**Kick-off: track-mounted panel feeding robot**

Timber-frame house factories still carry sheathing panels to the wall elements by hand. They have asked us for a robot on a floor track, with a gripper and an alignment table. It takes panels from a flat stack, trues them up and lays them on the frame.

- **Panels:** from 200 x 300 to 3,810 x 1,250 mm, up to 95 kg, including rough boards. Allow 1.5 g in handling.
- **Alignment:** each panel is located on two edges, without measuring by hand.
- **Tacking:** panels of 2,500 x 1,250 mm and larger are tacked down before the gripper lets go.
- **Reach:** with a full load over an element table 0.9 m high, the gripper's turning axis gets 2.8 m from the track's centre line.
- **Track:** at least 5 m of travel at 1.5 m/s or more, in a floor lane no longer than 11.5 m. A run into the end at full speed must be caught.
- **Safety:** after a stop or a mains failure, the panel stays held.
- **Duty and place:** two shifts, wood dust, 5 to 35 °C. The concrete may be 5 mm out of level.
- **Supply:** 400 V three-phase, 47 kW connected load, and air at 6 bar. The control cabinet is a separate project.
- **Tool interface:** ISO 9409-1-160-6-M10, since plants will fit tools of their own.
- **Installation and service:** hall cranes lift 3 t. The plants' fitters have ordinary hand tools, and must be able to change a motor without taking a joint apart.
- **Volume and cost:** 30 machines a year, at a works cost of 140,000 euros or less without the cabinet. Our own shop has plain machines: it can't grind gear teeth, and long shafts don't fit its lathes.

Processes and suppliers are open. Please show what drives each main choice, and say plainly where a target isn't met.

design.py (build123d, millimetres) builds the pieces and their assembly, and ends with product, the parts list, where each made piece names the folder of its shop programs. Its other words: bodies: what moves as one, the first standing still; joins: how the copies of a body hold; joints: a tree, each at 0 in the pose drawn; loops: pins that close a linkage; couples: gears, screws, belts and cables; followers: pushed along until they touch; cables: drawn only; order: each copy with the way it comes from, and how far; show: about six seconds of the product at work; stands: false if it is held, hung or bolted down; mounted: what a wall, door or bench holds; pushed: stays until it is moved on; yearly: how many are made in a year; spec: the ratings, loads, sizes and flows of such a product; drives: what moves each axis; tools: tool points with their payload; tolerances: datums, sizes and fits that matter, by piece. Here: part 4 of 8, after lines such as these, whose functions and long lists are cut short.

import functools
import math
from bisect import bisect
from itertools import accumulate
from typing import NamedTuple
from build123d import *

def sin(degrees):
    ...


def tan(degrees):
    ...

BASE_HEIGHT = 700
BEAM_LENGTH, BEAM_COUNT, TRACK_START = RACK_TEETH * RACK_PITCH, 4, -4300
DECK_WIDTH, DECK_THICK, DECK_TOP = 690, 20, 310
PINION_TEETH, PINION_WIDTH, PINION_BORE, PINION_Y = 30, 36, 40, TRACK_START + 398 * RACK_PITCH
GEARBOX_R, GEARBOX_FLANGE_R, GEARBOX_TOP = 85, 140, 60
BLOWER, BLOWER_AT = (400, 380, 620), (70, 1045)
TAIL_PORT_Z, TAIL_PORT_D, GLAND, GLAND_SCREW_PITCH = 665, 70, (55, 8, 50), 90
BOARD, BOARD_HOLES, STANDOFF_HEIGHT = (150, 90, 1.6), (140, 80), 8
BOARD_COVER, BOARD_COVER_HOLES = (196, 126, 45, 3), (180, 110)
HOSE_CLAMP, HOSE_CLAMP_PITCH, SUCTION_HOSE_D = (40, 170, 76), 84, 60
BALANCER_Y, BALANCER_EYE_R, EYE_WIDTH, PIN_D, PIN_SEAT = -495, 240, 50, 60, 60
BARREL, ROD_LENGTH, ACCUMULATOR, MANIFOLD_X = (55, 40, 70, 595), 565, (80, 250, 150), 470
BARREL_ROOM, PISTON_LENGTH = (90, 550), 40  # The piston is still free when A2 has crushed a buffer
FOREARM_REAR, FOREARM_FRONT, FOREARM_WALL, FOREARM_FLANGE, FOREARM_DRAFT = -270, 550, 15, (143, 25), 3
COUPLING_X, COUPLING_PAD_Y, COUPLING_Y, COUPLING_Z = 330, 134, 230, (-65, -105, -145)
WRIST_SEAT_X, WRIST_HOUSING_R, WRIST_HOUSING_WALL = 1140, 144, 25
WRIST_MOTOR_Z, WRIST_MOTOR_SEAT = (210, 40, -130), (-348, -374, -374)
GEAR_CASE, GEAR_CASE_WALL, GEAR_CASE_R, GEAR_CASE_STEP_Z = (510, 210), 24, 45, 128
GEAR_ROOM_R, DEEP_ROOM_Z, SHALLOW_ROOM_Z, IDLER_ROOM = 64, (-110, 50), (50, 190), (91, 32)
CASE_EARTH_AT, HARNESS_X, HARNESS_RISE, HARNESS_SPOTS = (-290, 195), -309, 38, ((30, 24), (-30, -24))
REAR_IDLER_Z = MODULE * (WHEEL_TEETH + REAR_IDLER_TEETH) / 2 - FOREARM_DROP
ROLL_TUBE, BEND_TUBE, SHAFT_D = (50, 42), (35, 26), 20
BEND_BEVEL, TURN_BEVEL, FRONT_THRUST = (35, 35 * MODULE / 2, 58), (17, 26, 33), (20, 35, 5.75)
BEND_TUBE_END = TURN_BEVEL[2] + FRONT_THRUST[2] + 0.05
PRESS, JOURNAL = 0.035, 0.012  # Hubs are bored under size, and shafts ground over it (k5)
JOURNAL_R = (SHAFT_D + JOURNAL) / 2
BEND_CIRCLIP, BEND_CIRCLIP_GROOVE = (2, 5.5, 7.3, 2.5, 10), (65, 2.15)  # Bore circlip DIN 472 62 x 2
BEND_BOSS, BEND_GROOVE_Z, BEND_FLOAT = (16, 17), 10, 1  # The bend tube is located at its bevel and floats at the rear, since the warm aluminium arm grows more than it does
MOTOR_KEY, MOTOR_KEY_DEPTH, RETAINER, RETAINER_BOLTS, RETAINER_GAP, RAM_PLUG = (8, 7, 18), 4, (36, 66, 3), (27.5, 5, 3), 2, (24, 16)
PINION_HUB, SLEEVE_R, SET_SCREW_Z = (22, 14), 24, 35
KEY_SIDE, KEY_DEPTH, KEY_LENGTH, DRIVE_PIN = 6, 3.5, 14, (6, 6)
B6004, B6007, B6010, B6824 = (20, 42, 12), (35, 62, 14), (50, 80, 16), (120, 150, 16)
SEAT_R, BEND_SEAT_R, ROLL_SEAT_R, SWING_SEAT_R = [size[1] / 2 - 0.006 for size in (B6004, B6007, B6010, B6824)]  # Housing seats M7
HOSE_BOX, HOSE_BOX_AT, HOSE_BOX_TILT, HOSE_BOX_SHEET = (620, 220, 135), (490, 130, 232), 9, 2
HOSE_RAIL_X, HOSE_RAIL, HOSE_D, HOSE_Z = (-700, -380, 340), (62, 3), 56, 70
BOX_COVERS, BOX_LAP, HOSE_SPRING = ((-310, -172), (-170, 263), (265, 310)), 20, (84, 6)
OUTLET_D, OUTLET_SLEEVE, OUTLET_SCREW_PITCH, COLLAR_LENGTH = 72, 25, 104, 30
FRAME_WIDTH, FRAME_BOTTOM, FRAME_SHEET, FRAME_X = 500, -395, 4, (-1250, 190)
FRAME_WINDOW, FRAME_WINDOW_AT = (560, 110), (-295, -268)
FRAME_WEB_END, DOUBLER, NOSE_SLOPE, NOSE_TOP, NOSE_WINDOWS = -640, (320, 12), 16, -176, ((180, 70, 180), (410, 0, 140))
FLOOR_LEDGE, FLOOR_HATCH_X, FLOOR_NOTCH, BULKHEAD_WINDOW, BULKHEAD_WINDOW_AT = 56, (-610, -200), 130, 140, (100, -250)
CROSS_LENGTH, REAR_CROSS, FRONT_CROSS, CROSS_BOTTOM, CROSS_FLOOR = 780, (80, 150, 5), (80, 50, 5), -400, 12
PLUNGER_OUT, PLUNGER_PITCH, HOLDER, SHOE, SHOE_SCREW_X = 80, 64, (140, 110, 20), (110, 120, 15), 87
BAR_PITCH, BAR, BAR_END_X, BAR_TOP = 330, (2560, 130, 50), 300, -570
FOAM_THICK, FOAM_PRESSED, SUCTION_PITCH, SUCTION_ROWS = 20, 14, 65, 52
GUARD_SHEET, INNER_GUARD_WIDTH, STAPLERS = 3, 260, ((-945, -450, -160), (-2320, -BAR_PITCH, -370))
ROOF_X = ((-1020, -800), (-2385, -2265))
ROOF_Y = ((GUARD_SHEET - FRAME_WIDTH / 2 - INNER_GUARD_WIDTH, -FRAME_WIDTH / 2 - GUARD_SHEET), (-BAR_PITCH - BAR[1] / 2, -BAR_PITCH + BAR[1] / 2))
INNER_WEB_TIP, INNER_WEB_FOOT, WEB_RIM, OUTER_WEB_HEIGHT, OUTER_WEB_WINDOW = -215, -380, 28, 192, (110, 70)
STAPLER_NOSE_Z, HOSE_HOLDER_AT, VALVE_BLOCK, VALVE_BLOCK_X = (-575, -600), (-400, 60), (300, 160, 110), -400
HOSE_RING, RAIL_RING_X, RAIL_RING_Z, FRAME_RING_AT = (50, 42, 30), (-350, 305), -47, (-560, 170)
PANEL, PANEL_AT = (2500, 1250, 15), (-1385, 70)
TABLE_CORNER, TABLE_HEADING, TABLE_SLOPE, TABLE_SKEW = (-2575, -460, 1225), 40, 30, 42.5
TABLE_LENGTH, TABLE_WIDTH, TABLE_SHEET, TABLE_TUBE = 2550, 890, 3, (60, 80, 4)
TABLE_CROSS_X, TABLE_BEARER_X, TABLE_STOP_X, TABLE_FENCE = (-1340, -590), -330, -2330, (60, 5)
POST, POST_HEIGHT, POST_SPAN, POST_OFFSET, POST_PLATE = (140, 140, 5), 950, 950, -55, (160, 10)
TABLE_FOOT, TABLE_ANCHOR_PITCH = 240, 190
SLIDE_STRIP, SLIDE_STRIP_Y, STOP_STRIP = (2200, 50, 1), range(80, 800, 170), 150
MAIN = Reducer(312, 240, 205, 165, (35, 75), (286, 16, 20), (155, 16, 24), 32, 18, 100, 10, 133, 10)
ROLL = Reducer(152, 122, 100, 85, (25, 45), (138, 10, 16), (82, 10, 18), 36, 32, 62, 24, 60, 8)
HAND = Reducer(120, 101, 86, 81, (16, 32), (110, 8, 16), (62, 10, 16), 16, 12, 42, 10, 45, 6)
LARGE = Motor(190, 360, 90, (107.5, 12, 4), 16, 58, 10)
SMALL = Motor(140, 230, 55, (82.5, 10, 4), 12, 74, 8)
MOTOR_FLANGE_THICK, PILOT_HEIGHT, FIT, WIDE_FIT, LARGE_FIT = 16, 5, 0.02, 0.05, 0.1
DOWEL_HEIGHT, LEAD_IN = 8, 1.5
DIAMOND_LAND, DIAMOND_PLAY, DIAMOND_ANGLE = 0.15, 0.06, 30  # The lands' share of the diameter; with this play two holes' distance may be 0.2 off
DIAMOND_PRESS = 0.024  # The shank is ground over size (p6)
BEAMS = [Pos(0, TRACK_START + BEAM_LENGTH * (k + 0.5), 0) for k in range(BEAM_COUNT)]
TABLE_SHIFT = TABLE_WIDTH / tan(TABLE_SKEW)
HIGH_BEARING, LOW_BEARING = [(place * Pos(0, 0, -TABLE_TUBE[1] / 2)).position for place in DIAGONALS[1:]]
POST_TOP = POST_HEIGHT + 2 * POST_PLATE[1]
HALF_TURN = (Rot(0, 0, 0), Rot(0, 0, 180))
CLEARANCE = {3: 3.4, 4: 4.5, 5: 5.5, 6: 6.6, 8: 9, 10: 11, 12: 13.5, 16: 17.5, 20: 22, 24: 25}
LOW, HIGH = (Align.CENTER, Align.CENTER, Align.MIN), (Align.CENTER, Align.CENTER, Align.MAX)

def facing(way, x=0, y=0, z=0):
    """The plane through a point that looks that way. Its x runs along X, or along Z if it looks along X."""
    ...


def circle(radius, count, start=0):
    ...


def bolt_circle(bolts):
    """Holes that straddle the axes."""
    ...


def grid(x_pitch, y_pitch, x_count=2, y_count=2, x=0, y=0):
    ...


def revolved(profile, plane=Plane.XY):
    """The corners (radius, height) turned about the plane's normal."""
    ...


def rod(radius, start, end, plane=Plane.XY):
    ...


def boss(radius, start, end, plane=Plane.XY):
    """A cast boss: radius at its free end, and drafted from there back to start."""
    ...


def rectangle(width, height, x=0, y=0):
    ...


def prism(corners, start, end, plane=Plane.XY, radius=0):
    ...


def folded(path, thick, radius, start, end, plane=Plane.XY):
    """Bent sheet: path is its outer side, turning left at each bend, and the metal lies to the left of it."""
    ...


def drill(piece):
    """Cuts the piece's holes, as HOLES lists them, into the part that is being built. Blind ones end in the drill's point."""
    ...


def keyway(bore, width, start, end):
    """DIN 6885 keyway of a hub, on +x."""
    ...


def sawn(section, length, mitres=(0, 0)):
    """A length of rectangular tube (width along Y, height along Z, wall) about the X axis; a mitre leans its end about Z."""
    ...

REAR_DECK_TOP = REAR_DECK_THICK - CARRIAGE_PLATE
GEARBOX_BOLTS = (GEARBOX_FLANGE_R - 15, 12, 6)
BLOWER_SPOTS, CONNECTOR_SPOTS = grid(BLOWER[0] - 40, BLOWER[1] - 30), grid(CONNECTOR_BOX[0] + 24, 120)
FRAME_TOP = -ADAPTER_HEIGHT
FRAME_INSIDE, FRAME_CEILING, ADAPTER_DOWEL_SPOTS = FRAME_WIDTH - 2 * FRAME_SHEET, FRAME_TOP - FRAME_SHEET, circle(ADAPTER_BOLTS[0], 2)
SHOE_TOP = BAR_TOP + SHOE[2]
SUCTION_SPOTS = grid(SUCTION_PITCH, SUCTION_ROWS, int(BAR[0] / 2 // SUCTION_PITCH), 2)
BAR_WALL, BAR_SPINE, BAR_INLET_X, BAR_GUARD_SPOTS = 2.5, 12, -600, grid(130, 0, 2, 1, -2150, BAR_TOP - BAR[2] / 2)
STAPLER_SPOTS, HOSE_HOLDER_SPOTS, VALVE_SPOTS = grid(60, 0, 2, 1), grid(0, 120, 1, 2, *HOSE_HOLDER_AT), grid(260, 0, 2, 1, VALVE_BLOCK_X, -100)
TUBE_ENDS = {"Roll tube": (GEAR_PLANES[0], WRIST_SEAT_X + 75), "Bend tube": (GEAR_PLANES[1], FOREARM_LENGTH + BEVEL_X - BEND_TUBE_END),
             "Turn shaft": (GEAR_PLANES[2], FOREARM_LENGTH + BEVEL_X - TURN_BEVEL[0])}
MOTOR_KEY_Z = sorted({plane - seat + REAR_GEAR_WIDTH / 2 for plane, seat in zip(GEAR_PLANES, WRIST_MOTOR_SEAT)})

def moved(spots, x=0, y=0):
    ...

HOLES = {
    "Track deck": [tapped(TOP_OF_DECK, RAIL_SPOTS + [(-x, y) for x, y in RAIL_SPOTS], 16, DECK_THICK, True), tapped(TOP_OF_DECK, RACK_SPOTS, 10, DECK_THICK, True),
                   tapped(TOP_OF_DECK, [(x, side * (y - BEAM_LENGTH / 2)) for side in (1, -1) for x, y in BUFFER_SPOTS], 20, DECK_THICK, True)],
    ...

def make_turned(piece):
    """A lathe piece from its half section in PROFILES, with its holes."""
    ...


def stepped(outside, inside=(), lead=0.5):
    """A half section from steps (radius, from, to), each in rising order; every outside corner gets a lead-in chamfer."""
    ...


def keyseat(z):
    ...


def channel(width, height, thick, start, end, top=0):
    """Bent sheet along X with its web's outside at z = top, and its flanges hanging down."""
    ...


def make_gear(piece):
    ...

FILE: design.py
def make_drive_shaft(piece, outer, inner=0):
    """No lathe here takes its length, so the lead-in for each gear is in the gear's bore"""
    start, end = TUBE_ENDS[piece]
    with BuildPart() as part:
        add(revolved(rectangle((outer + JOURNAL - inner) / 2, end - start, (outer + JOURNAL + inner) / 4, (end - start) / 2)))
        drill(piece)
    return part.part


def make_roll_tube():
    return make_drive_shaft("Roll tube", *ROLL_TUBE)


def make_bend_tube():
    return make_drive_shaft("Bend tube", *BEND_TUBE)


def make_turn_shaft():
    return make_drive_shaft("Turn shaft", SHAFT_D)


def make_bevel(size, bore):
    # A mitre gear of a bought, lapped set, drawn as its pitch cone with the apex at the origin
    start, end, hub = size
    play, lead, back, tight = 0.3, 0.5, end + (hub - end) / 3, (bore - PRESS) / 2
    with BuildPart() as part:
        add(revolved([(tight, start + lead), (tight + lead, start), (start - play, start), (end - play, end), (min(end - play, bore / 2 + 14), back), (bore / 2 + 7.5, back + 1), (bore / 2 + 7.5, hub),
                      (tight + lead, hub), (tight, hub - lead)]))
        if bore == BEND_TUBE[0]:
            chamfer(part.faces().sort_by(Axis.Z)[-1].outer_wire().edges(), BEND_CIRCLIP[0])  # Clears the circlip's lugs
            add(rod(FRONT_THRUST[1] / 2 + 0.5, start, BEND_TUBE_END), mode=Mode.SUBTRACT)
        add(keyway(bore, KEY_SIDE, start, hub), mode=Mode.SUBTRACT)
    return part.part


def make_oil_plug():
    with BuildPart() as part:
        add([rod(7, 0, 3), rod(5, -12, 0)])
        with BuildSketch(Plane.XY.offset(3)):
            RegularPolygon(2.5, 6, major_radius=False)
        extrude(amount=-6, mode=Mode.SUBTRACT)
    return part.part


def make_key():
    with BuildPart() as part:
        with BuildSketch(facing("+X", SHAFT_D / 2 - KEY_DEPTH)):
            SlotOverall(KEY_LENGTH, KEY_SIDE)
        extrude(amount=KEY_SIDE)
    return part.part


def make_ring(inner_d, outer_d, width):
    with BuildPart() as part:
        Cylinder(outer_d / 2, width, align=LOW)
        Cylinder(inner_d / 2, width, align=LOW, mode=Mode.SUBTRACT)
    return part.part


def make_bearing_retainer():
    """Clamps the outer ring that takes the thrust of A6's last bevel."""
    with BuildPart() as part:
        add(make_ring(*RETAINER))
        drill("Bearing retainer")
    return part.part


def make_bearing(size):
    """Inner ring, and outer ring with the balls and seals."""
    bore, outside, width = size
    split = bore + 0.32 * (outside - bore)
    return make_ring(bore, split, width), make_ring(split + 0.1, outside, width)


def make_pin(d, length):
    with BuildPart() as part:
        Cylinder(d / 2, length, align=LOW)
        chamfer(part.edges().filter_by(GeomType.CIRCLE), d / 10)
    return part.part


def make_diamond_pin(d, length):
    """The second pin of a pair. Its shank is pressed in; its head is relieved along x"""
    r, shank_r, edge, neck = (d - DIAMOND_PLAY) / 2, (d + DIAMOND_PRESS) / 2, d / 10, length / 2
    waist = DIAMOND_LAND * d / 2 + r * tan(DIAMOND_ANGLE)
    tip = waist / tan(DIAMOND_ANGLE)
    with BuildPart() as part:
        add(revolved([(0, neck), (r, neck), (r, length - edge), (r - edge, length), (0, length)]))
        add(prism([(waist, 0), (0, tip), (-waist, 0), (0, -tip)], neck, length), mode=Mode.INTERSECT)
        add(revolved([(0, 0), (shank_r - edge, 0), (shank_r, edge), (shank_r, neck), (0, neck)]))
    return part.part

def make_gear_case():
    front = facing("-X", FOREARM_REAR)
    depth = [FOREARM_REAR - x for x in WRIST_MOTOR_SEAT]
    with BuildPart() as part:
        with BuildSketch(front):
            with Locations((WRIST_MOTOR_Z[1], 0)):
                RectangleRounded(*GEAR_CASE, GEAR_CASE_R)
        extrude(amount=depth[1])
        add(prism(rectangle(*GEAR_CASE, GEAR_CASE_STEP_Z + GEAR_CASE[0] / 2), depth[0], depth[1], front), mode=Mode.SUBTRACT)
        for (low, high), deep in ((SHALLOW_ROOM_Z, depth[0]), (DEEP_ROOM_Z, depth[1])):
            with BuildSketch(front):
                with Locations(((low + high) / 2, 0)):
                    SlotCenterToCenter(high - low, 2 * GEAR_ROOM_R)
            extrude(amount=deep - GEAR_CASE_WALL, mode=Mode.SUBTRACT)
        add(rod(IDLER_ROOM[0], 0, IDLER_ROOM[1], facing("-X", FOREARM_REAR, 0, REAR_IDLER_Z)), mode=Mode.SUBTRACT)
        add([rod(SMALL.pilot_r + FIT, -GEAR_CASE_WALL - 1, 0, facing("-X", x, 0, z)) for x, z in zip(WRIST_MOTOR_SEAT, WRIST_MOTOR_Z)], mode=Mode.SUBTRACT)
        drill("Gear case")
    return part.part


# ---- Bought motors and reducers, with their insides
def make_motor_case(m):
    side, length, end = m.side, m.length, 0.86 * m.length
    notch = m.bolts[0] / math.sqrt(2) - m.bolts[1]
    bore = 0.4 * side
    with BuildPart() as part:
        with BuildSketch():
            Rectangle(side, side)
            Circle(m.bolts[0] + 1.4 * m.bolts[1], mode=Mode.INTERSECT)
            with Locations(bolt_circle(m.bolts)):
                Circle(CLEARANCE[m.bolts[1]] / 2, mode=Mode.SUBTRACT)
        extrude(amount=-MOTOR_FLANGE_THICK)
        with BuildSketch():
            RectangleRounded(side - 4, 2 * notch, 5)
            RectangleRounded(2 * notch, side - 4, 5)
            Circle(side / 2 - 4)
        extrude(amount=-end)
        with BuildSketch(Plane.XY.offset(-end)) as cap:
            Rectangle(0.86 * side, 0.86 * side)
            chamfer(cap.vertices(), 0.17 * side)
        extrude(amount=end - length + 8)
        add([boss(0.2 * side, length - 8, length, facing("-Z")), revolved([(0, 0), (m.pilot_r, 0), (m.pilot_r, PILOT_HEIGHT - 2), (m.pilot_r - 1, PILOT_HEIGHT - 1), (0, PILOT_HEIGHT - 1)])])
        web, seat, way = 0.63 * length, m.shaft_r + 18, m.shaft_r + 3
        add(revolved([(0, PILOT_HEIGHT), (way, PILOT_HEIGHT), (way, -6), (seat, -6), (seat, -22), (bore, -22), (bore, -web), (seat, -web), (seat, -web - 16), (0.37 * side, -web - 16),
                      (0.37 * side, -0.86 * length), (0.24 * side, -0.86 * length), (0.24 * side, 14 - length), (0, 14 - length)]), mode=Mode.SUBTRACT)
    return part.part


def make_stator(m):
    """Laminations with twelve slots, and the end windings."""
    start, end, air = -0.63 * m.length + 24, -46, 0.25 * m.side
    with BuildPart() as part:
        with BuildSketch(Plane.XY.offset(start)):
            Circle(0.4 * m.side)
            Circle(air, mode=Mode.SUBTRACT)
            with PolarLocations(air, 12):
                Rectangle(0.06 * m.side, 3, mode=Mode.SUBTRACT)
        extrude(amount=end - start)
        add([revolved(rectangle(0.09 * m.side, 20, 0.335 * m.side, z)) for z in (start - 10, end + 10)])
    return part.part


def make_rotor(m):
    """Shaft with its key or, on a small motor, a keyseat for each place of its pinion; the magnet pack, the brake's disc and the resolver's rotor."""
    length, r = m.length, m.shaft_r
    with BuildPart() as part:
        add([rod(r, 0.5 - 0.86 * length, m.shaft_length), rod(0.245 * m.side, 24 - 0.63 * length, -46), rod(0.28 * m.side, -0.745 * length, -0.745 * length + 4), rod(0.11 * m.side, 16 - length, -0.86 * length + 0.5)])
        if m is SMALL:
            add([Pos(0, 0, z) * make_motor_key() for z in MOTOR_KEY_Z], mode=Mode.SUBTRACT)
        else:
            add(prism(rectangle(5, m.key - 0.04, r), 22, m.shaft_length - 3))
    return part.part


def make_motor_key():
    width, height, length = MOTOR_KEY
    with BuildPart() as part:
        with BuildSketch(facing("+X", SMALL.shaft_r - MOTOR_KEY_DEPTH)):
            SlotOverall(length, width)
        extrude(amount=height)
    return part.part


def make_brake(m):
    back, disc, front, hub = -0.86 * m.length, -0.745 * m.length, -0.63 * m.length - 16, m.shaft_r + 5
    with BuildPart() as part:
        add(revolved([(hub, back + 2), (0.37 * m.side, back + 2), (0.37 * m.side, front - 1), (hub, front - 1), (hub, disc + 4.3), (0.29 * m.side, disc + 4.3), (0.29 * m.side, disc - 0.3), (hub, disc - 0.3)]))
    return part.part


def make_resolver(m):
    with BuildPart() as part:
        add(revolved(rectangle(0.125 * m.side, 14, 0.1775 * m.side, 23 - m.length)))
    return part.part


def make_motor_bearing(m):
    return make_ring(2 * m.shaft_r + 0.06, 2 * m.shaft_r + 36, 16)


PLUG_RISE, PLUG_LENGTH = 24, 62


def make_motor_plug():
    """An angled M23 socket with its keyed plug, which points to the motor's flange."""
    with BuildPart() as part:
        Box(PLUG_RISE + 12, 26, 26, align=(Align.MIN, Align.CENTER, Align.CENTER))
        add(revolved([(0, 0), (11, 0), (11, 22), (14, 22), (14, 42), (12, 44), (12, PLUG_LENGTH - 6), (9, PLUG_LENGTH), (0, PLUG_LENGTH)], facing("+Z", PLUG_RISE)))
    return part.part


def plug_places(m):
    """Power, then resolver."""
    return [Pos(m.side / 2 - 2, side * 0.13 * m.side, -share * m.length) for side, share in ((-1, 0.56), (1, 0.78))]


def bearing_places(m):
    return [Pos(0, 0, -22), Pos(0, 0, -0.63 * m.length - 16)]


def pin_circle_r(r):
    return (r.carrier_r + r.body_r) / 2


def make_reducer_case(r):
    """Ring with its pins and end cover, and the flange with its dowel and zero notch."""
    length, ring = r.length, pin_circle_r(r)
    with BuildPart() as part:
        add(revolved([(ring, 0.07 * length), (r.body_r, 0.07 * length), (r.body_r, r.flange[0]), (r.flange_r - 2, r.flange[0]), (r.flange_r, r.flange[0] + 2), (r.flange_r, r.flange[1]), (r.body_r, r.flange[1]),
                      (r.body_r, length - 2 * LEAD_IN), (r.body_r - LEAD_IN, length), (r.cover_r + 0.1, length), (r.cover_r + 0.1, 0.91 * length), (ring, 0.91 * length)]))
        add([rod(0.025 * ring, 0.31 * length, 0.6 * length, facing("+Z", x, y)) for x, y in circle(ring, 20)])
        add([rod(CLEARANCE[r.case_bolts[1]] / 2, *r.flange, facing("+Z", x, y)) for x, y in bolt_circle(r.case_bolts)], mode=Mode.SUBTRACT)
        add(rod(r.dowel / 2, r.flange[1], r.flange[1] + DOWEL_HEIGHT, facing("+Z", r.case_bolts[0])))
        add(prism([(r.flange_r - 2, 0), (r.flange_r + 1, -3), (r.flange_r + 1, 3)], *r.flange), mode=Mode.SUBTRACT)
        if r is ROLL:
            (width, height), groove = BEND_BOSS, length + BEND_GROOVE_Z
            add(revolved(rectangle(width, height, r.cover_r + width / 2 + 0.05, length + height / 2)))
            add([rod(BEND_SEAT_R, groove - B6007[2], length + height), rod(BEND_CIRCLIP_GROOVE[0] / 2, groove, groove + BEND_CIRCLIP_GROOVE[1])], mode=Mode.SUBTRACT)
    return part.part


def carrier_threads(r):
    """(thread, depth, x, y) of the carrier's tapped holes; the main reducers carry their motor too."""
    return [(r.carrier_bolts[1], round(0.27 * r.length), *spot) for spot in bolt_circle(r.carrier_bolts)] + [(LARGE.bolts[1], 24, *spot) for spot in bolt_circle(LARGE.bolts) if r is MAIN]


def make_reducer_carrier(r):
    length = r.length
    with BuildPart() as part:
        add([rod(r.carrier_r, 0, 0.3 * length), rod(r.carrier_r, 0.61 * length, 0.76 * length)])
        add([rod(0.16 * r.carrier_r, 0.3 * length, 0.61 * length, facing("+Z", x, y)) for x, y in circle(0.68 * r.carrier_r, 3, 60)])
        if r is HAND:
            add(rod(r.pilot_r, 0, PILOT_HEIGHT), mode=Mode.SUBTRACT)
        else:
            add(revolved([(r.pilot_r - 7, 0), (r.pilot_r - 7, -PILOT_HEIGHT), (r.pilot_r - LEAD_IN, -PILOT_HEIGHT), (r.pilot_r, LEAD_IN - PILOT_HEIGHT), (r.pilot_r, 0)]))
        if r is MAIN:
            add(rod(LARGE.pilot_r + FIT, 0, PILOT_HEIGHT), mode=Mode.SUBTRACT)
        add([rod(r.bore_r, 0, length), *[rod(0.09 * r.carrier_r, 0.21 * length, length, facing("+Z", x, y)) for x, y in circle(r.crank_at, 3)]], mode=Mode.SUBTRACT)
        add([rod(thread / 2, 0, depth, facing("+Z", x, y)) for thread, depth, x, y in carrier_threads(r)], mode=Mode.SUBTRACT)
    return part.part


def make_reducer_disc(r):
    # A lobed disc, drawn centred and just clear of the pins
    rim = 0.975 * pin_circle_r(r) - 0.3
    with BuildPart() as part:
        with BuildSketch():
            Circle(rim)
            with PolarLocations(rim + 0.035 * rim, 19):
                Circle(0.08 * rim, mode=Mode.SUBTRACT)
            with PolarLocations(0.68 * r.carrier_r, 3, 60):
                Circle(0.16 * r.carrier_r + 2, mode=Mode.SUBTRACT)
            with PolarLocations(r.crank_at, 3):
                Circle(0.13 * r.carrier_r, mode=Mode.SUBTRACT)
            Circle(r.bore_r, mode=Mode.SUBTRACT)
        extrude(amount=0.14 * r.length)
    return part.part


def make_reducer_crank(r):
    """Crankshaft with its spur wheel, whose teeth aren't drawn."""
    with BuildPart() as part:
        add([rod(0.09 * r.carrier_r, 0.21 * r.length, 0.8 * r.length), rod(0.13 * r.carrier_r, 0.31 * r.length, 0.6 * r.length), rod(r.crank_at - r.pinion_r - 0.5, 0.78 * r.length, 0.88 * r.length)])
    return part.part


def make_main_bearing(r):
    return make_ring(2 * r.carrier_r + 0.06, 2 * pin_circle_r(r), 0.14 * r.length)


def make_reducer_seal(r):
    """A radial shaft seal, with its lip as it stands free."""
    with BuildPart() as part:
        inner, outer, top = r.carrier_r, pin_circle_r(r), 0.14 * r.length
        lip = inner - 0.13 * (outer - inner)
        add(revolved([(inner + 0.5, top / 2), (outer, top / 2), (outer, top), (inner + 0.5, top), (lip, 0.85 * top), (lip, 0.65 * top)]))
    return part.part


def sleeve_bore(start):
    """A large motor's shaft slides in with its key; a set screw on +y holds it."""
    end = start + LARGE.shaft_length
    return [rod(LARGE.shaft_r + FIT / 2, start - 1, end), keyway(2 * LARGE.shaft_r, LARGE.key, start, end), rod(4, 0, SLEEVE_R, facing("+Y", z=start + SET_SCREW_Z))]


def make_input_gear(r, start, keyed=None, clip=None):
    """The reducer's sun gear. Its shaft begins at start: with a sleeve for a large motor's shaft, or with a keyseat at keyed; a circlip that it comes with ends at clip."""
    with BuildPart() as part:
        add([rod(JOURNAL_R, min(start, 0.65 * r.length), max(start, r.length)), rod(r.pinion_r, 0.78 * r.length, 0.88 * r.length)])
        if keyed is None:
            add([rod(SLEEVE_R, start + 8, start + LARGE.shaft_length + 8), rod(r.pinion_r, start, 0.8 * r.length)])
            add([*sleeve_bore(start), rod(SLEEVE_R + 1, start - 1, start + 8)], mode=Mode.SUBTRACT)
        else:
            add(rod(r.bore_r - 1, 0.65 * r.length, 0.75 * r.length))
            add(keyseat(keyed), mode=Mode.SUBTRACT)
        if clip:
            add(rod(13, clip - 1.2, clip))
    return part.part


def make_roll_input():
    end = TUBE_ENDS["Roll tube"][1] - WRIST_SEAT_X + 0.5
    with BuildPart() as part:
        add(rod(ROLL.pinion_r, end - 50, end))
        add([rod((ROLL_TUBE[0] - PRESS) / 2, 0, end), keyway(ROLL_TUBE[0], KEY_SIDE, 0, end)], mode=Mode.SUBTRACT)
    return part.part


PINION_Z = DECK_TOP + 3 - BASE_HEIGHT - REAR_DECK_TOP - GEARBOX_TOP
GEARBOX_LENGTH = -PINION_Z - PINION_WIDTH - 24


def make_gearbox_case():
    """The track's planetary gearbox; the motor's face is z = 0 and the output points to +z."""
    with BuildPart() as part:
        add(revolved([(LARGE.pilot_r + FIT, 0), (GEARBOX_FLANGE_R - 25, 0), (GEARBOX_FLANGE_R - 25, GEARBOX_TOP - 20), (GEARBOX_FLANGE_R, GEARBOX_TOP - 20), (GEARBOX_FLANGE_R, GEARBOX_TOP), (GEARBOX_R, GEARBOX_TOP),
                      (GEARBOX_R, GEARBOX_LENGTH - 90), (55, GEARBOX_LENGTH - 60), (55, GEARBOX_LENGTH), (25.03, GEARBOX_LENGTH), (25.03, 160), (68, 160), (68, PILOT_HEIGHT), (LARGE.pilot_r + FIT, PILOT_HEIGHT)]))
        add([rod(CLEARANCE[12] / 2, GEARBOX_TOP - 20, GEARBOX_TOP, facing("+Z", x, y)) for x, y in bolt_circle(GEARBOX_BOLTS)], mode=Mode.SUBTRACT)
        add([rod(6, 0, 24, facing("+Z", x, y)) for x, y in bolt_circle(LARGE.bolts)], mode=Mode.SUBTRACT)
    return part.part


def make_gearbox_output():
    """Planet carrier with its planets, and the keyed output shaft."""
    with BuildPart() as part:
        add([rod(62, 130, 159.9), rod(25, 150, -PINION_Z - PINION_WIDTH), rod(PINION_BORE / 2, 150, -PINION_Z)])
        add([rod(27.5, 90, 131, facing("+Z", x, y)) for x, y in circle(40, 3)])
        add(prism(rectangle(6, 11.96, PINION_BORE / 2), -PINION_Z - PINION_WIDTH + 2, -PINION_Z - 2))
    return part.part


def make_gearbox_sun():
    with BuildPart() as part:
        add([rod(SLEEVE_R, 8, LARGE.shaft_length + 8), rod(12, 8, 129.5)])
        add(sleeve_bore(0), mode=Mode.SUBTRACT)
    return part.part


# ---- Counterbalance: a bought hydraulic cylinder with two gas accumulators; its axis is +x from the rear eye
def make_balancer_barrel():
    outer, bore, start, end = BARREL
    r, length, offset = ACCUMULATOR
    along = facing("+X")
    with BuildPart() as part:
        add([rod(68, -EYE_WIDTH / 2, EYE_WIDTH / 2, Plane.XZ), rod(22, 40, start + 5, along), rod(outer, start, end, along), rod(outer + 8, end - 70, end - 10, along)])
        add(prism(rectangle(50, 2 * offset + 70, MANIFOLD_X), -32, 32, Plane.XZ, 12))
        add([rod(bore, *BARREL_ROOM, along), rod(20.03, BARREL_ROOM[1], end, along), rod(PIN_D / 2 + 0.02, -50, 50, Plane.XZ), rod(6, -offset, offset, facing("+Z", MANIFOLD_X + 12))], mode=Mode.SUBTRACT)
        add([rod(12, MANIFOLD_X - 25, MANIFOLD_X + 18, facing("+X", z=side * offset)) for side in (-1, 1)], mode=Mode.SUBTRACT)
    return part.part


def make_accumulator():
    r, length, _ = ACCUMULATOR
    with BuildPart() as part:
        with BuildSketch(Plane.XZ) as shell:
            with Locations((0, length / 2 + 25)):
                SlotOverall(length, 2 * r, rotation=90)
            with Locations((0, length / 2 + 30)):
                Rectangle(44, length + 60)
            Rectangle(24, 40)
            with Locations((0, length / 2 + 25)):
                SlotOverall(length - 18, 2 * r - 18, rotation=90, mode=Mode.SUBTRACT)
            Rectangle(12, 80, mode=Mode.SUBTRACT)
            split(bisect_by=Plane.YZ)
        revolve(axis=Axis.Z)
    return part.part


def make_balancer_rod():
    along = facing("-X")
    with BuildPart() as part:
        add([rod(56, -EYE_WIDTH / 2, EYE_WIDTH / 2, Plane.XZ), rod(20, 35, ROD_LENGTH, along), rod(BARREL[1] - 0.03, ROD_LENGTH - PISTON_LENGTH, ROD_LENGTH, along)])
        add(rod(PIN_D / 2 + 0.02, -50, 50, Plane.XZ), mode=Mode.SUBTRACT)
    return part.part


# ---- Resolver converter, on the rear of the column's tail
BOARD_WAY_D = 30


def make_resolver_board():
    with BuildPart() as part:
        Box(*BOARD, align=LOW)
        Hole(BOARD_WAY_D / 2)
        drill("Resolver board")
    return part.part


def make_board_cover():
    length, width, height, wall = BOARD_COVER
    with BuildPart() as part:
        with BuildSketch():
            RectangleRounded(length, width, 8)
        extrude(amount=height)
        with BuildSketch():
            RectangleRounded(length - 2 * wall, width - 2 * wall, 5)
            with Locations(grid(*BOARD_COVER_HOLES)):
                Circle(8, mode=Mode.SUBTRACT)
        extrude(amount=height - wall, mode=Mode.SUBTRACT)
        drill("Board cover")
    return part.part


def make_standoff():
    with BuildPart() as part:
        with BuildSketch():
            RegularPolygon(2.75, 6, major_radius=False)
        extrude(amount=STANDOFF_HEIGHT)
        add(rod(1.5, -6, 0))
        add(rod(1.5, STANDOFF_HEIGHT - 6, STANDOFF_HEIGHT), mode=Mode.SUBTRACT)
    return part.part


# ---- Hose box and couplings on the forearm
def make_hose_rail():
    rear, flange_start, front = HOSE_RAIL_X
    height, t = HOSE_RAIL
    width = HOSE_BOX[1] - 2 * HOSE_BOX_SHEET
    with BuildPart() as part:
        add(channel(width, height, t, flange_start, front))
        add(prism(rectangle(flange_start - rear, width - 4 * t, (flange_start + rear) / 2), -t, 0))
        with BuildSketch(Plane.XZ):
            with Locations(grid(88, 0, 8, 1, (flange_start + front) / 2, -29) + grid(88, 0, 7, 1, (flange_start + front) / 2, -47)):
                SlotOverall(56, 10)
        extrude(amount=width, both=True, mode=Mode.SUBTRACT)
        drill("Hose rail")
    return part.part


def make_box_end():
    x, t, half = HOSE_BOX[0] / 2, HOSE_RAIL[1], HOSE_BOX[1] / 2 - 7
    with BuildPart() as part:
        add(folded([(x - 40, 0), (x, 0), (x, HOSE_BOX[2] - 4)], t, t, -half, half, Plane.XZ))
        add(rod(OUTLET_D / 2, 0, x + 1, facing("+X", z=HOSE_Z)), mode=Mode.SUBTRACT)
        drill("Box end")
    return part.part


def make_cover_section(piece):
    start, end = BOX_COVERS[("Box rear cap", "Box cover", "Box front cap").index(piece)]
    with BuildPart() as part:
        add(channel(HOSE_BOX[1], HOSE_BOX[2] + BOX_LAP + 4, HOSE_BOX_SHEET, start, end, HOSE_BOX[2]))
        drill(piece)
    return part.part


COLLAR_X = OUTLET_SLEEVE - HOSE_BOX[0] / 2
SPRING_LENGTH = HOSE_BOX[0] / 2 - HOSE_RAIL[1] - COLLAR_X - COLLAR_LENGTH


def make_hose_spring():
    return make_ring(HOSE_SPRING[0] + 4 - 2 * HOSE_SPRING[1], HOSE_SPRING[0] + 4, SPRING_LENGTH)


def make_hose_collar():
    # Screwed round the wrist hose, it squeezes the spring as the wrist draws hose out, 350 at most; both are drawn at rest, fixed to the forearm
    outer = HOSE_SPRING[0] / 2 + 2
    with BuildPart() as part:
        add(revolved(stepped([(outer, 0, COLLAR_LENGTH), (outer - HOSE_SPRING[1] - 0.5, COLLAR_LENGTH, COLLAR_LENGTH + 12)], [(HOSE_D / 2, 0, COLLAR_LENGTH + 12)])))
    return part.part


def make_hose_gland():
    r, thick, length = GLAND
    with BuildPart() as part:
        add(revolved(stepped([(TAIL_PORT_D / 2 - 1.5, -22, 0), (r, 0, thick), (HOSE_D / 2 + 8, thick, length)], [(HOSE_D / 2, -22, length)], 1)))
        add([rod(CLEARANCE[6] / 2, 0, thick, facing("+Z", x, y)) for x, y in grid(0, GLAND_SCREW_PITCH, 1, 2)], mode=Mode.SUBTRACT)
    return part.part


def make_hose_clamp():
    """Both halves; the harness lies on +y, the suction hose on -y."""
    length, width, height = HOSE_CLAMP
    with BuildPart() as part:
        add(prism(rectangle(width, height, 0, height / 2), -length / 2, length / 2, Plane.YZ, 8))
        add([rod(d / 2, -length, length, facing("+X", 0, side * HOSE_CLAMP_PITCH / 2, height / 2)) for d, side in ((HOSE_D, 1), (SUCTION_HOSE_D, -1))], mode=Mode.SUBTRACT)
        add(rod(CLEARANCE[10] / 2, 0, height), mode=Mode.SUBTRACT)
    return part.part


def make_hose_ring(reach, thread, stud):
    """A hinged ring that swivels on its post; the suction hose slides in it along X."""
    _, outer, width = HOSE_RING
    with BuildPart() as part:
        add([rod(thread / 2, -stud, 0), rod(thread, 0, reach - outer + 6), rod(outer, -width / 2, width / 2, facing("+X", z=reach))])
        add(rod(SUCTION_HOSE_D / 2 + 3, -width, width, facing("+X", z=reach)), mode=Mode.SUBTRACT)
    return part.part


def make_harness_holder():
    way = facing("+Y", z=HARNESS_RISE)
    with BuildPart() as part:
        add([prism(rectangle(76, 70), 0, 6, radius=6), rod(HOSE_D / 2 + 8, -12, 12, way)])
        add([rod(HOSE_D / 2, -40, 40, way), *[rod(CLEARANCE[6] / 2, 0, 6, facing("+Z", x, y)) for x, y in HARNESS_SPOTS]], mode=Mode.SUBTRACT)
    return part.part


def make_enclosure(size, threads=(), ears=()):
    """A bought box that stands on z = 0, with its lid's seam: tapped from below, or with ears for screws from above."""
    length, width, height = size
    with BuildPart() as part:
        with BuildSketch():
            RectangleRounded(length, width, 10)
        extrude(amount=height)
        fillet(part.edges().group_by(Axis.Z)[-1], 5)
        with BuildSketch(Plane.XY.offset(0.72 * height)):
            Rectangle(length + 2, width + 2)
            RectangleRounded(length - 4, width - 4, 8, mode=Mode.SUBTRACT)
        extrude(amount=2, mode=Mode.SUBTRACT)
        add([rod(thread / 2, 0, depth, facing("+Z", x, y)) for thread, depth, x, y in threads], mode=Mode.SUBTRACT) if threads else None
        if ears:
            Box(length + 50, width - 30, 6, align=LOW)
            add([rod(CLEARANCE[10] / 2, 0, 6, facing("+Z", x, y)) for x, y in ears], mode=Mode.SUBTRACT)
    return part.part


def make_blower():
    """Vacuum blower under its slotted sound hood, on a flat base plate."""
    width, length, height = BLOWER
    with BuildPart() as part:
        Box(width, length, 6, align=LOW)
        add(prism([(40 - length / 2, 6), (length / 2 - 40, 6), (length / 2 - 40, height, 110), (40 - length / 2, height, 110)], -width / 2, width / 2, Plane.YZ))
        add([prism(rectangle(width - 80, 14, 0, z), length / 2 - 48, length, Plane.XZ) for z in range(200, 400, 36)], mode=Mode.SUBTRACT)
        add([rod(CLEARANCE[10] / 2, 0, 6, facing("+Z", x, y)) for x, y in BLOWER_SPOTS], mode=Mode.SUBTRACT)
    return part.part


def make_coupling_plate():
    with BuildPart() as part:
        add(folded([(COUPLING_X, COUPLING_Y + 35), (COUPLING_X, COUPLING_PAD_Y), (COUPLING_X + 65, COUPLING_PAD_Y)], 4, 4, -175, 105))
        drill("Coupling plate")
    return part.part


def make_coupling():
    with BuildPart() as part:
        add(revolved([(0, -60), (8, -60), (8, -30), (10, -28), (10, 0), (16, 0), (16, 10), (13, 10), (13, 50), (9, 60), (0, 60)]))
    return part.part


# ---- Gripper
def cut_windows(*windows):
    add([prism(corners, -600, 600, Plane.XZ, 6) for corners in windows], mode=Mode.SUBTRACT)


def make_gripper_frame():
    front, rear = FRAME_X
    notch, web_end = CROSS_BOTTOM + FRONT_CROSS[1], FRAME_WEB_END
    with BuildPart() as part:
        add(channel(FRAME_WIDTH, FRAME_TOP - FRAME_BOTTOM, FRAME_SHEET, front, rear, FRAME_TOP))
        add(prism([(rear, 0), (web_end, 0), (web_end, FRAME_TOP - 20), (-850, -215), (-1040, -245), (front, notch + 25), (front, notch), (front + FRONT_CROSS[0], notch), (front + FRONT_CROSS[0], FRAME_BOTTOM),
                   (rear - REAR_CROSS[0], FRAME_BOTTOM), (rear - REAR_CROSS[0], CROSS_BOTTOM + REAR_CROSS[1]), (rear, CROSS_BOTTOM + REAR_CROSS[1])], -600, 600, Plane.XZ), mode=Mode.INTERSECT)
        cut_windows(rectangle(*FRAME_WINDOW, *FRAME_WINDOW_AT), [(-640, -195), (-640, -350), (-790, -232)], [(-680, -362), (-815, -255), (-850, -362)], [(-1000, -285), (-1000, -360), (-1100, -340)])
        add([rod(92, FRAME_TOP - 10, 0), rod(32, FRAME_TOP - 10, 0, facing("+Z", *HOSE_HOLDER_AT))], mode=Mode.SUBTRACT)
        drill("Gripper frame")
    return part.part


def make_frame_doubler():
    with BuildPart() as part:
        with BuildSketch():
            RectangleRounded(DOUBLER[0], FRAME_INSIDE - 2 * FRAME_SHEET, FRAME_SHEET)
            Circle(92, mode=Mode.SUBTRACT)
        extrude(amount=-DOUBLER[1])
        drill("Frame doubler")
    return part.part


def make_frame_floor():
    """Closes the channel to a box, and is the lip of the strips under the windows. The hatch passes the valves and hoses, the notch a driver for the frame's screws."""
    front, rear, half = FRAME_X[0] + FRONT_CROSS[0], FRAME_X[1] - REAR_CROSS[0], FRAME_INSIDE / 2
    edge, start, end = half - FLOOR_LEDGE, front + FLOOR_LEDGE, FRAME_WEB_END - FLOOR_LEDGE / 2
    side = [(front, half), (rear, half), (rear, FLOOR_NOTCH), (-FLOOR_NOTCH, FLOOR_NOTCH, 30)]
    openings = [[(x, y) for x, y in zip(FLOOR_HATCH_X + FLOOR_HATCH_X[::-1], (-edge, -edge, edge, edge))], [(start, edge - FLOOR_LEDGE), (start, FLOOR_LEDGE - edge), (end - FLOOR_LEDGE, 0)],
                *[[(start + FLOOR_LEDGE, way * edge), (end, way * edge), (end, way * FLOOR_LEDGE / 2)] for way in (-1, 1)]]
    with BuildPart() as part:
        add(prism(side + [(x, -y, *rest) for x, y, *rest in side[::-1]], 0, FRAME_SHEET))
        add([prism(corners, 0, FRAME_SHEET, radius=15) for corners in openings], mode=Mode.SUBTRACT)
    return part.part


def make_frame_nose():
    """Slopes from the web's end down to the front cross tube, below the sides' edges."""
    length = (NOSE_TOP - CROSS_BOTTOM - FRONT_CROSS[1]) / sin(NOSE_SLOPE)
    with BuildPart() as part:
        with BuildSketch():
            Rectangle(length, FRAME_INSIDE, align=(Align.MAX, Align.CENTER))
            for down, y, d in NOSE_WINDOWS:
                with Locations((-down, y)):
                    Circle(d / 2, mode=Mode.SUBTRACT)
        extrude(amount=FRAME_SHEET)
    return part.part


def bulkhead(bottom):
    """A plate across the frame, from its web down; the upper corners clear the bends."""
    half = [(FRAME_INSIDE / 2, bottom), (FRAME_INSIDE / 2, FRAME_CEILING - FRAME_SHEET), (FRAME_INSIDE / 2 - FRAME_SHEET, FRAME_CEILING)]
    return prism(half + [(-y, z) for y, z in half[::-1]], 0, FRAME_SHEET, Plane.YZ)


def make_bulkhead():
    y, z = BULKHEAD_WINDOW_AT
    with BuildPart() as part:
        add(bulkhead(FRAME_BOTTOM + FRAME_SHEET))
        add([rod(BULKHEAD_WINDOW / 2, 0, FRAME_SHEET, facing("+X", 0, side * y, z)) for side in (-1, 1)], mode=Mode.SUBTRACT)
    return part.part


def make_rear_bulkhead():
    with BuildPart() as part:
        add(bulkhead(CROSS_BOTTOM + REAR_CROSS[1]))
    return part.part


def make_window_cover():
    with BuildPart() as part:
        with BuildSketch():
            RectangleRounded(FRAME_WINDOW[0] + 50, FRAME_WINDOW[1] + 42, 4)
        extrude(amount=2)
        drill("Window cover")
    return part.part


def make_cross_tube(piece, section):
    width, height, wall = section
    with BuildPart() as part:
        with BuildSketch(Plane.XZ):
            with Locations((0, height / 2)):
                Rectangle(width, height)
            with Locations((0, (height + CROSS_FLOOR - wall) / 2)):
                Rectangle(width - 2 * wall, height - wall - CROSS_FLOOR, mode=Mode.SUBTRACT)
        extrude(amount=CROSS_LENGTH / 2, both=True)
        drill(piece)
    return part.part


def make_plate(length, width, thick):
    with BuildPart() as part:
        with BuildSketch():
            RectangleRounded(length, width, 2)
        extrude(amount=thick)
    return part.part


def make_block(piece, size, x):
    with BuildPart() as part:
        with BuildSketch():
            with Locations((x, 0)):
                RectangleRounded(size[0], size[1], 12)
        extrude(amount=-size[2])
        drill(piece)
    return part.part


PLUNGER_LENGTH = CROSS_BOTTOM - SHOE_TOP


def make_plunger_sleeve():
    with BuildPart() as part:
        with BuildSketch():
            RegularPolygon(15, 6, major_radius=False)
        extrude(amount=16)
        add(rod(12, -60, 0))
        add(rod(6.03, -60, 16), mode=Mode.SUBTRACT)
    return part.part


def make_plunger_rod():
    with BuildPart() as part:
        add([rod(6, -PLUNGER_LENGTH - 13, 50), rod(11, 16, 34), rod(10, -PLUNGER_LENGTH, 14 - PLUNGER_LENGTH)])
        add([rod(10, z, z + 4) for z in range(20 - PLUNGER_LENGTH, -62, 11)])
    return part.part


def bar_section():
    """Outline and chamber of the suction bar, in (y, z)."""
    _, width, height = BAR
    half, low, high = width / 2 - 2 * BAR_WALL, BAR_TOP - height + BAR_WALL, BAR_TOP - BAR_WALL
    chamber = [(-half, low), (half, low), (half, high), (16, high), (12, BAR_TOP - BAR_SPINE), (-12, BAR_TOP - BAR_SPINE), (-16, high), (-half, high)]
    return rectangle(width, height, 0, BAR_TOP - height / 2), chamber


def make_suction_bar():
    outside, chamber = bar_section()
    with BuildPart() as part:
        add(prism(outside, BAR_END_X - BAR[0], BAR_END_X, Plane.YZ))
        add(prism(chamber, BAR_END_X - BAR[0], BAR_END_X, Plane.YZ), mode=Mode.SUBTRACT)
        drill("Suction bar")
    return part.part


def make_foam_pad():
    with BuildPart() as part:
        with BuildSketch():
            Rectangle(BAR[0] / 2, BAR[1])
            with Locations(SUCTION_SPOTS):
                SlotOverall(40, 22, mode=Mode.SUBTRACT)
        extrude(amount=-FOAM_THICK)
    return part.part


def make_inner_guard():
    """One of the two cheeks that carry a stapler's roof."""
    (rear, front), top = ROOF_X[0], STAPLERS[0][2]
    with BuildPart() as part:
        add(prism([(rear, top), (front, top), (front, -335), (-690, -425), (-720, -445), (rear, -215)], 0, GUARD_SHEET, Plane.XZ))
        cut_windows([(-1003, -182), (-960, -182), (-960, -240), (-1003, -207)], [(-942, -182), (-818, -182), (-818, -345), (-942, -252)])
    return part.part


def make_outer_guard():
    (rear, front), top, foot = ROOF_X[1], STAPLERS[1][2], BAR_TOP - BAR[2] + 8
    with BuildPart() as part:
        add(prism([(rear, top), (front, top), (front, top - 12), (-2050, foot + 35), (-2050, foot), (-2290, foot), (-2290, -465), (rear, -465)], 0, GUARD_SHEET, Plane.XZ))
        cut_windows([(-2368, -392), (-2295, -392), (-2368, -448)], [(-2255, -425), (-2100, -565), (-2255, -565)])
        drill("Outer guard")
    return part.part


def make_roof(piece, k):
    (rear, front), (left, right), top = ROOF_X[k], ROOF_Y[k], STAPLERS[k][2]
    with BuildPart() as part:
        with Locations((rear, left, top - GUARD_SHEET)):
            Box(front - rear, right - left, GUARD_SHEET, align=Align.MIN)
        drill(piece)
    return part.part


def stapler_gusset(outer, inner, top, foot):
    """Takes the inner stapler's overhang to the frame's nose plate and floor."""
    window = [(outer + 2 * WEB_RIM, top - WEB_RIM), (inner - WEB_RIM, top - WEB_RIM), (inner - WEB_RIM, foot + 2 * WEB_RIM)]
    with BuildPart() as part:
        add(prism([(outer, top), (inner, top), (inner, foot), (inner - WEB_RIM, foot), (outer, INNER_WEB_TIP)], 0, GUARD_SHEET, Plane.YZ))
        add(prism(window, 0, GUARD_SHEET, Plane.YZ, 10), mode=Mode.SUBTRACT)
    return part.part


def make_inner_web():
    return stapler_gusset(*ROOF_Y[0], STAPLERS[0][2] - GUARD_SHEET, INNER_WEB_FOOT)


def make_inner_brace():
    return stapler_gusset(ROOF_Y[0][0] - GUARD_SHEET, -FRAME_WIDTH / 2, STAPLERS[0][2], FRAME_BOTTOM)


def make_outer_web():
    with BuildPart() as part:
        with BuildSketch():
            RectangleRounded(OUTER_WEB_HEIGHT, BAR[1], 2)
            RectangleRounded(*OUTER_WEB_WINDOW, 10, mode=Mode.SUBTRACT)
        extrude(amount=GUARD_SHEET)
    return part.part


def make_stapler(height):
    # A pneumatic stapler on its air slide, which hangs from z = 0; drawn raised, and as one piece
    with BuildPart() as part:
        Box(90, 70, 14, align=HIGH)
        add([prism(rectangle(40, 56, 15), -height + 170, -14), prism(rectangle(92, 76), 50 - height, 190 - height, radius=10), prism(rectangle(16, 50, -52), 20 - height, 200 - height - 20), rod(12, -height, 60 - height)])
        add([rod(4, -12, 0, facing("+Z", x, y)) for x, y in STAPLER_SPOTS], mode=Mode.SUBTRACT)
    return part.part


HOSE_HOLDER_Z, HOSE_HOLDER_REACH = 285, 185


def make_hose_holder():
    """A ribbed swivel holder, where the wrist hose ends."""
    ribs = [(r, z + dz) for z in range(170, 290, 30) for r, dz in ((58, 0), (68, 6), (68, 20), (58, 26))]
    with BuildPart() as part:
        add(revolved([(0, 0), (75, 0), (75, 8), (42, 8), (42, 160), *ribs, (62, 315), (40, 342), (0, 348)]))
        add(rod(44, 0, HOSE_HOLDER_REACH, facing("+X", z=HOSE_HOLDER_Z)))
        add([rod(30, 0, HOSE_HOLDER_Z + 30), rod(29, 0, HOSE_HOLDER_REACH, facing("+X", z=HOSE_HOLDER_Z))], mode=Mode.SUBTRACT)
        add([rod(CLEARANCE[8] / 2, 0, 8, facing("+Z", x, y)) for x, y in moved(HOSE_HOLDER_SPOTS, -HOSE_HOLDER_AT[0], -HOSE_HOLDER_AT[1])], mode=Mode.SUBTRACT)
    return part.part


def make_hose_nipple():
    with BuildPart() as part:
        with BuildSketch():
            RegularPolygon(13.5, 6, major_radius=False)
        extrude(amount=8)
        add(rod(10, -BAR_SPINE, 34))
        add(rod(8, -BAR_SPINE, 34), mode=Mode.SUBTRACT)
    return part.part


def make_panel():
    with BuildPart() as part:
        Box(*PANEL, align=HIGH)
    return part.part


# ---- Sloping table
TABLE_MITRE = 90 - TABLE_SKEW
TUBES = {"Table rail": (TABLE_TUBE, TABLE_LENGTH, (TABLE_MITRE, TABLE_MITRE)),
         "Table diagonal": (TABLE_TUBE, (TABLE_WIDTH - 2 * TABLE_TUBE[0]) / sin(TABLE_SKEW), (-TABLE_MITRE, -TABLE_MITRE)),
         "Table rung": (TABLE_TUBE, TABLE_WIDTH - 2 * TABLE_TUBE[0], (0, 0)),
         "Table post": (POST, POST_HEIGHT, (0, 0)),
         "Table beam": ((100, POST[1], POST[2]), POST_SPAN - POST[0], (0, 0)),
         "Table saddle": (TABLE_TUBE, HIGH_BEARING.Z - POST_TOP, (0, -TABLE_SLOPE)),
         "Table stub": (TABLE_TUBE, LOW_BEARING.Z - POST_PLATE[1], (0, -TABLE_SLOPE))}
FENCES = {"Table fence": TABLE_LENGTH - 200, "Table stop": 160}

def make_tube(piece):
    with BuildPart() as part:
        add(sawn(*TUBES[piece]))
        if piece in HOLES:
            drill(piece)
    return part.part


def make_fence(piece):
    side, wall = TABLE_FENCE
    with BuildPart() as part:
        with BuildSketch(Plane.YZ):
            Rectangle(side, wall, align=Align.MIN)
            Rectangle(wall, side, align=Align.MIN)
        extrude(amount=FENCES[piece] / 2, both=True)
    return part.part


def make_table_sheet():
    """Half of the top, about the table's middle."""
    half = TABLE_WIDTH / 2
    with BuildPart() as part:
        add(prism([(0, -half), ((TABLE_LENGTH - TABLE_SHIFT) / 2, -half), ((TABLE_LENGTH + TABLE_SHIFT) / 2, half, 6), (0, half)], -TABLE_SHEET, 0))
    return part.part


def make_strip(length):
    with BuildPart() as part:
        Box(length, *SLIDE_STRIP[1:], align=LOW)
    return part.part


def make_square_plate(piece, side):
    with BuildPart() as part:
        with BuildSketch():
            RectangleRounded(side, side, 8)
        extrude(amount=POST_PLATE[1])
        drill(piece)
    return part.part


def make_post_plate():
    return make_square_plate("Post plate", POST_PLATE[0])


def make_table_foot():
    return make_square_plate("Table foot", TABLE_FOOT)


def make_table_gusset():
    with BuildPart() as part:
        add(prism([(0, 0), (-260, 0), (-260, -30), (-90, -240), (-90, -600), (0, -600)], -5, 5, Plane.XZ))
    return part.part


# ---- Screws and nuts
HEADS = {3: (5.5, 2.5), 5: (8.5, 4), 6: (10, 5), 8: (13, 6), 10: (16, 8), 12: (18, 10), 16: (24, 14), 20: (30, 17)}
HEXAGONS = {6: (10, 4, 5.2), 8: (13, 5.3, 6.8), 12: (18, 7.5, 10.8), 16: (24, 10, 14.8), 20: (30, 12.5, 18), 24: (36, 15, 21.5), 30: (46, 18.7, 25.6)}
BUTTONS = {5: (9.5, 2.75, 3), 6: (10.5, 3.3, 4)}
LOCK_NUTS = {5: (8, 4.7, 6.2), 6: (10, 5.2, 7), 8: (13, 6.8, 9.2)}


@functools.cache
def make_screw(standard, d, length):
    with BuildPart() as part:
        add(revolved([(0, 0), (d / 2, 0), (d / 2, 0.6 - length), (d / 2 - 0.6, -length), (0, -length)]))
        if standard == "ISO4017":
            with BuildSketch():
                RegularPolygon(HEXAGONS[d][0] / 2, 6, major_radius=False)
            extrude(amount=HEXAGONS[d][1])
        elif standard == "ISO4026":
            with BuildSketch():
                RegularPolygon(d / 4, 6, major_radius=False)
            extrude(amount=-0.4 * length, mode=Mode.SUBTRACT)
        else:
            head, height, key = BUTTONS[d] if standard == "ISO7380" else (HEADS[d][0], d, HEADS[d][1])
            crown = [(head / 2, 0.15 * height), (0.42 * head, 0.55 * height), (0.24 * head, height)] if standard == "ISO7380" else [(head / 2, 0.9 * height), (head / 2 - 0.09 * height, height)]
            add(revolved([(0, 0), (head / 2, 0), *crown, (0, height)]))
            with BuildSketch(Plane.XY.offset(height)):
                RegularPolygon(key / 2, 6, major_radius=False)
            extrude(amount=-0.55 * height, mode=Mode.SUBTRACT)
    return part.part


def make_nut(d, thin=False):
    with BuildPart() as part:
        with BuildSketch():
            RegularPolygon(HEXAGONS[d][0] / 2, 6, major_radius=False)
            Circle(d / 2, mode=Mode.SUBTRACT)
        extrude(amount=d / 2 if thin else HEXAGONS[d][2])
    return part.part


def make_lock_nut(d):
    flats, hexagon, height = LOCK_NUTS[d]
    with BuildPart() as part:
        with BuildSketch():
            RegularPolygon(flats / 2, 6, major_radius=False)
        extrude(amount=hexagon)
        add(revolved([(0, hexagon), (0.47 * flats, hexagon), (0.4 * flats, height), (0, height)]))
        add(rod(d / 2, 0, height), mode=Mode.SUBTRACT)
    return part.part


# ---- The pieces of each family
def make_jack_foot():
    return make_turned("Jack foot")


def make_balancer_pin():
    return make_turned("Balancer pin")


def make_motor_flange():
    return make_turned("Motor flange")


def make_arm_extension():
    return make_turned("Arm extension")


def make_steady_plate():
    return make_turned("Steady plate")


def make_wrist_housing():
    return make_turned("Wrist housing")


def make_rear_idler_pin():
    return make_turned("Rear idler pin")


def make_cheek_idler_pin():
    return make_turned("Cheek idler pin")


def make_bevel_cartridge():
    return make_turned("Bevel cartridge")


def make_bevel_shaft():
    return make_turned("Bevel shaft")


def make_cheek_plate():
    return make_turned("Cheek plate")


def make_trunnion():
    return make_turned("Trunnion")


def make_tool_flange():
    return make_turned("Tool flange")


def make_gripper_adapter():
    return make_turned("Gripper adapter")


def make_rail_post():
    return make_turned("Rail post")


def make_hose_outlet():
    return make_turned("Hose outlet")


def make_track_pinion():
    return make_gear("Track pinion")


def make_motor_pinion():
    return make_gear("Motor pinion")


def make_roll_wheel():
    return make_gear("Roll wheel")


def make_bend_wheel():
    return make_gear("Bend wheel")


def make_turn_wheel():
    return make_gear("Turn wheel")


def make_rear_idler():
    return make_gear("Rear idler")


def make_cheek_pinion():
    return make_gear("Cheek pinion")


def make_cheek_idler():
    return make_gear("Cheek idler")


def make_cheek_wheel():
    return make_gear("Cheek wheel")


def make_box_rear_cap():
    return make_cover_section("Box rear cap")


def make_box_cover():
    return make_cover_section("Box cover")


def make_box_front_cap():
    return make_cover_section("Box front cap")


def make_table_rail():
    return make_tube("Table rail")


def make_table_diagonal():
    return make_tube("Table diagonal")


def make_table_rung():
    return make_tube("Table rung")


def make_table_post():
    return make_tube("Table post")


def make_table_beam():
    return make_tube("Table beam")


def make_table_saddle():
    return make_tube("Table saddle")


def make_table_stub():
    return make_tube("Table stub")


def make_table_fence():
    return make_fence("Table fence")


def make_table_stop():
    return make_fence("Table stop")


def make_rear_cross_tube():
    return make_cross_tube("Rear cross tube", REAR_CROSS)


def make_front_cross_tube():
    return make_cross_tube("Front cross tube", FRONT_CROSS)


def make_inner_roof():
    return make_roof("Inner roof", 0)


def make_outer_roof():
    return make_roof("Outer roof", 1)


def make_tube_cap():
    return make_plate(REAR_CROSS[0], REAR_CROSS[1], GUARD_SHEET)


def make_bar_cap():
    return make_plate(BAR[2], BAR[1], GUARD_SHEET)


def make_plunger_holder():
    return make_block("Plunger holder", HOLDER, PLUNGER_OUT / 2)


def make_bar_shoe():
    return make_block("Bar shoe", SHOE, PLUNGER_OUT)


# ---- Where each copy stands, by the body that carries it
def each(frames, places):
    return [frame * place for frame in (frames if isinstance(frames, (list, tuple)) else [frames]) for place in places]


def seats(frames, piece, *which, lift=0, back=False):
    """Where screws bear, at those of the piece's hole patterns."""
    return each(frames, [seat for k in which for seat in (HOLES[piece][k].backs() if back else HOLES[piece][k].seats(lift))])


def pin_pair(frame, piece, which, length):
    """Two locating pins, half sunk: the round one."""
    (x0, y0), (x1, y1) = HOLES[piece][which].spots
    first, second = seats(frame, piece, which, lift=-length / 2)
    return [first], [second * Rot(0, 0, math.degrees(math.atan2(y1 - y0, x1 - x0)))]


def ring_of(frames, bolts, z):
    """Screws that point along +z from that height."""
    return each(frames, [Pos(x, y, z) * Rot(180, 0, 0) for x, y in bolt_circle(bolts)])


def half_tooth(teeth):
    return Rot(0, 0, 180 / teeth)


def spread(frames_by_body, places):
    return {name: each(frames, places) for name, frames in frames_by_body.items()}


HOME, UP = Pos(0, 0, 0), Rot(0, -90, 0)
BEAM_SIDES = each(BEAMS, HALF_TURN)
BEAM_ENDS = each(BEAM_SIDES, [Pos(0, -BEAM_LENGTH / 2, 0)])
TRACK_ENDS = [BEAM_ENDS[0], BEAM_ENDS[-1]]
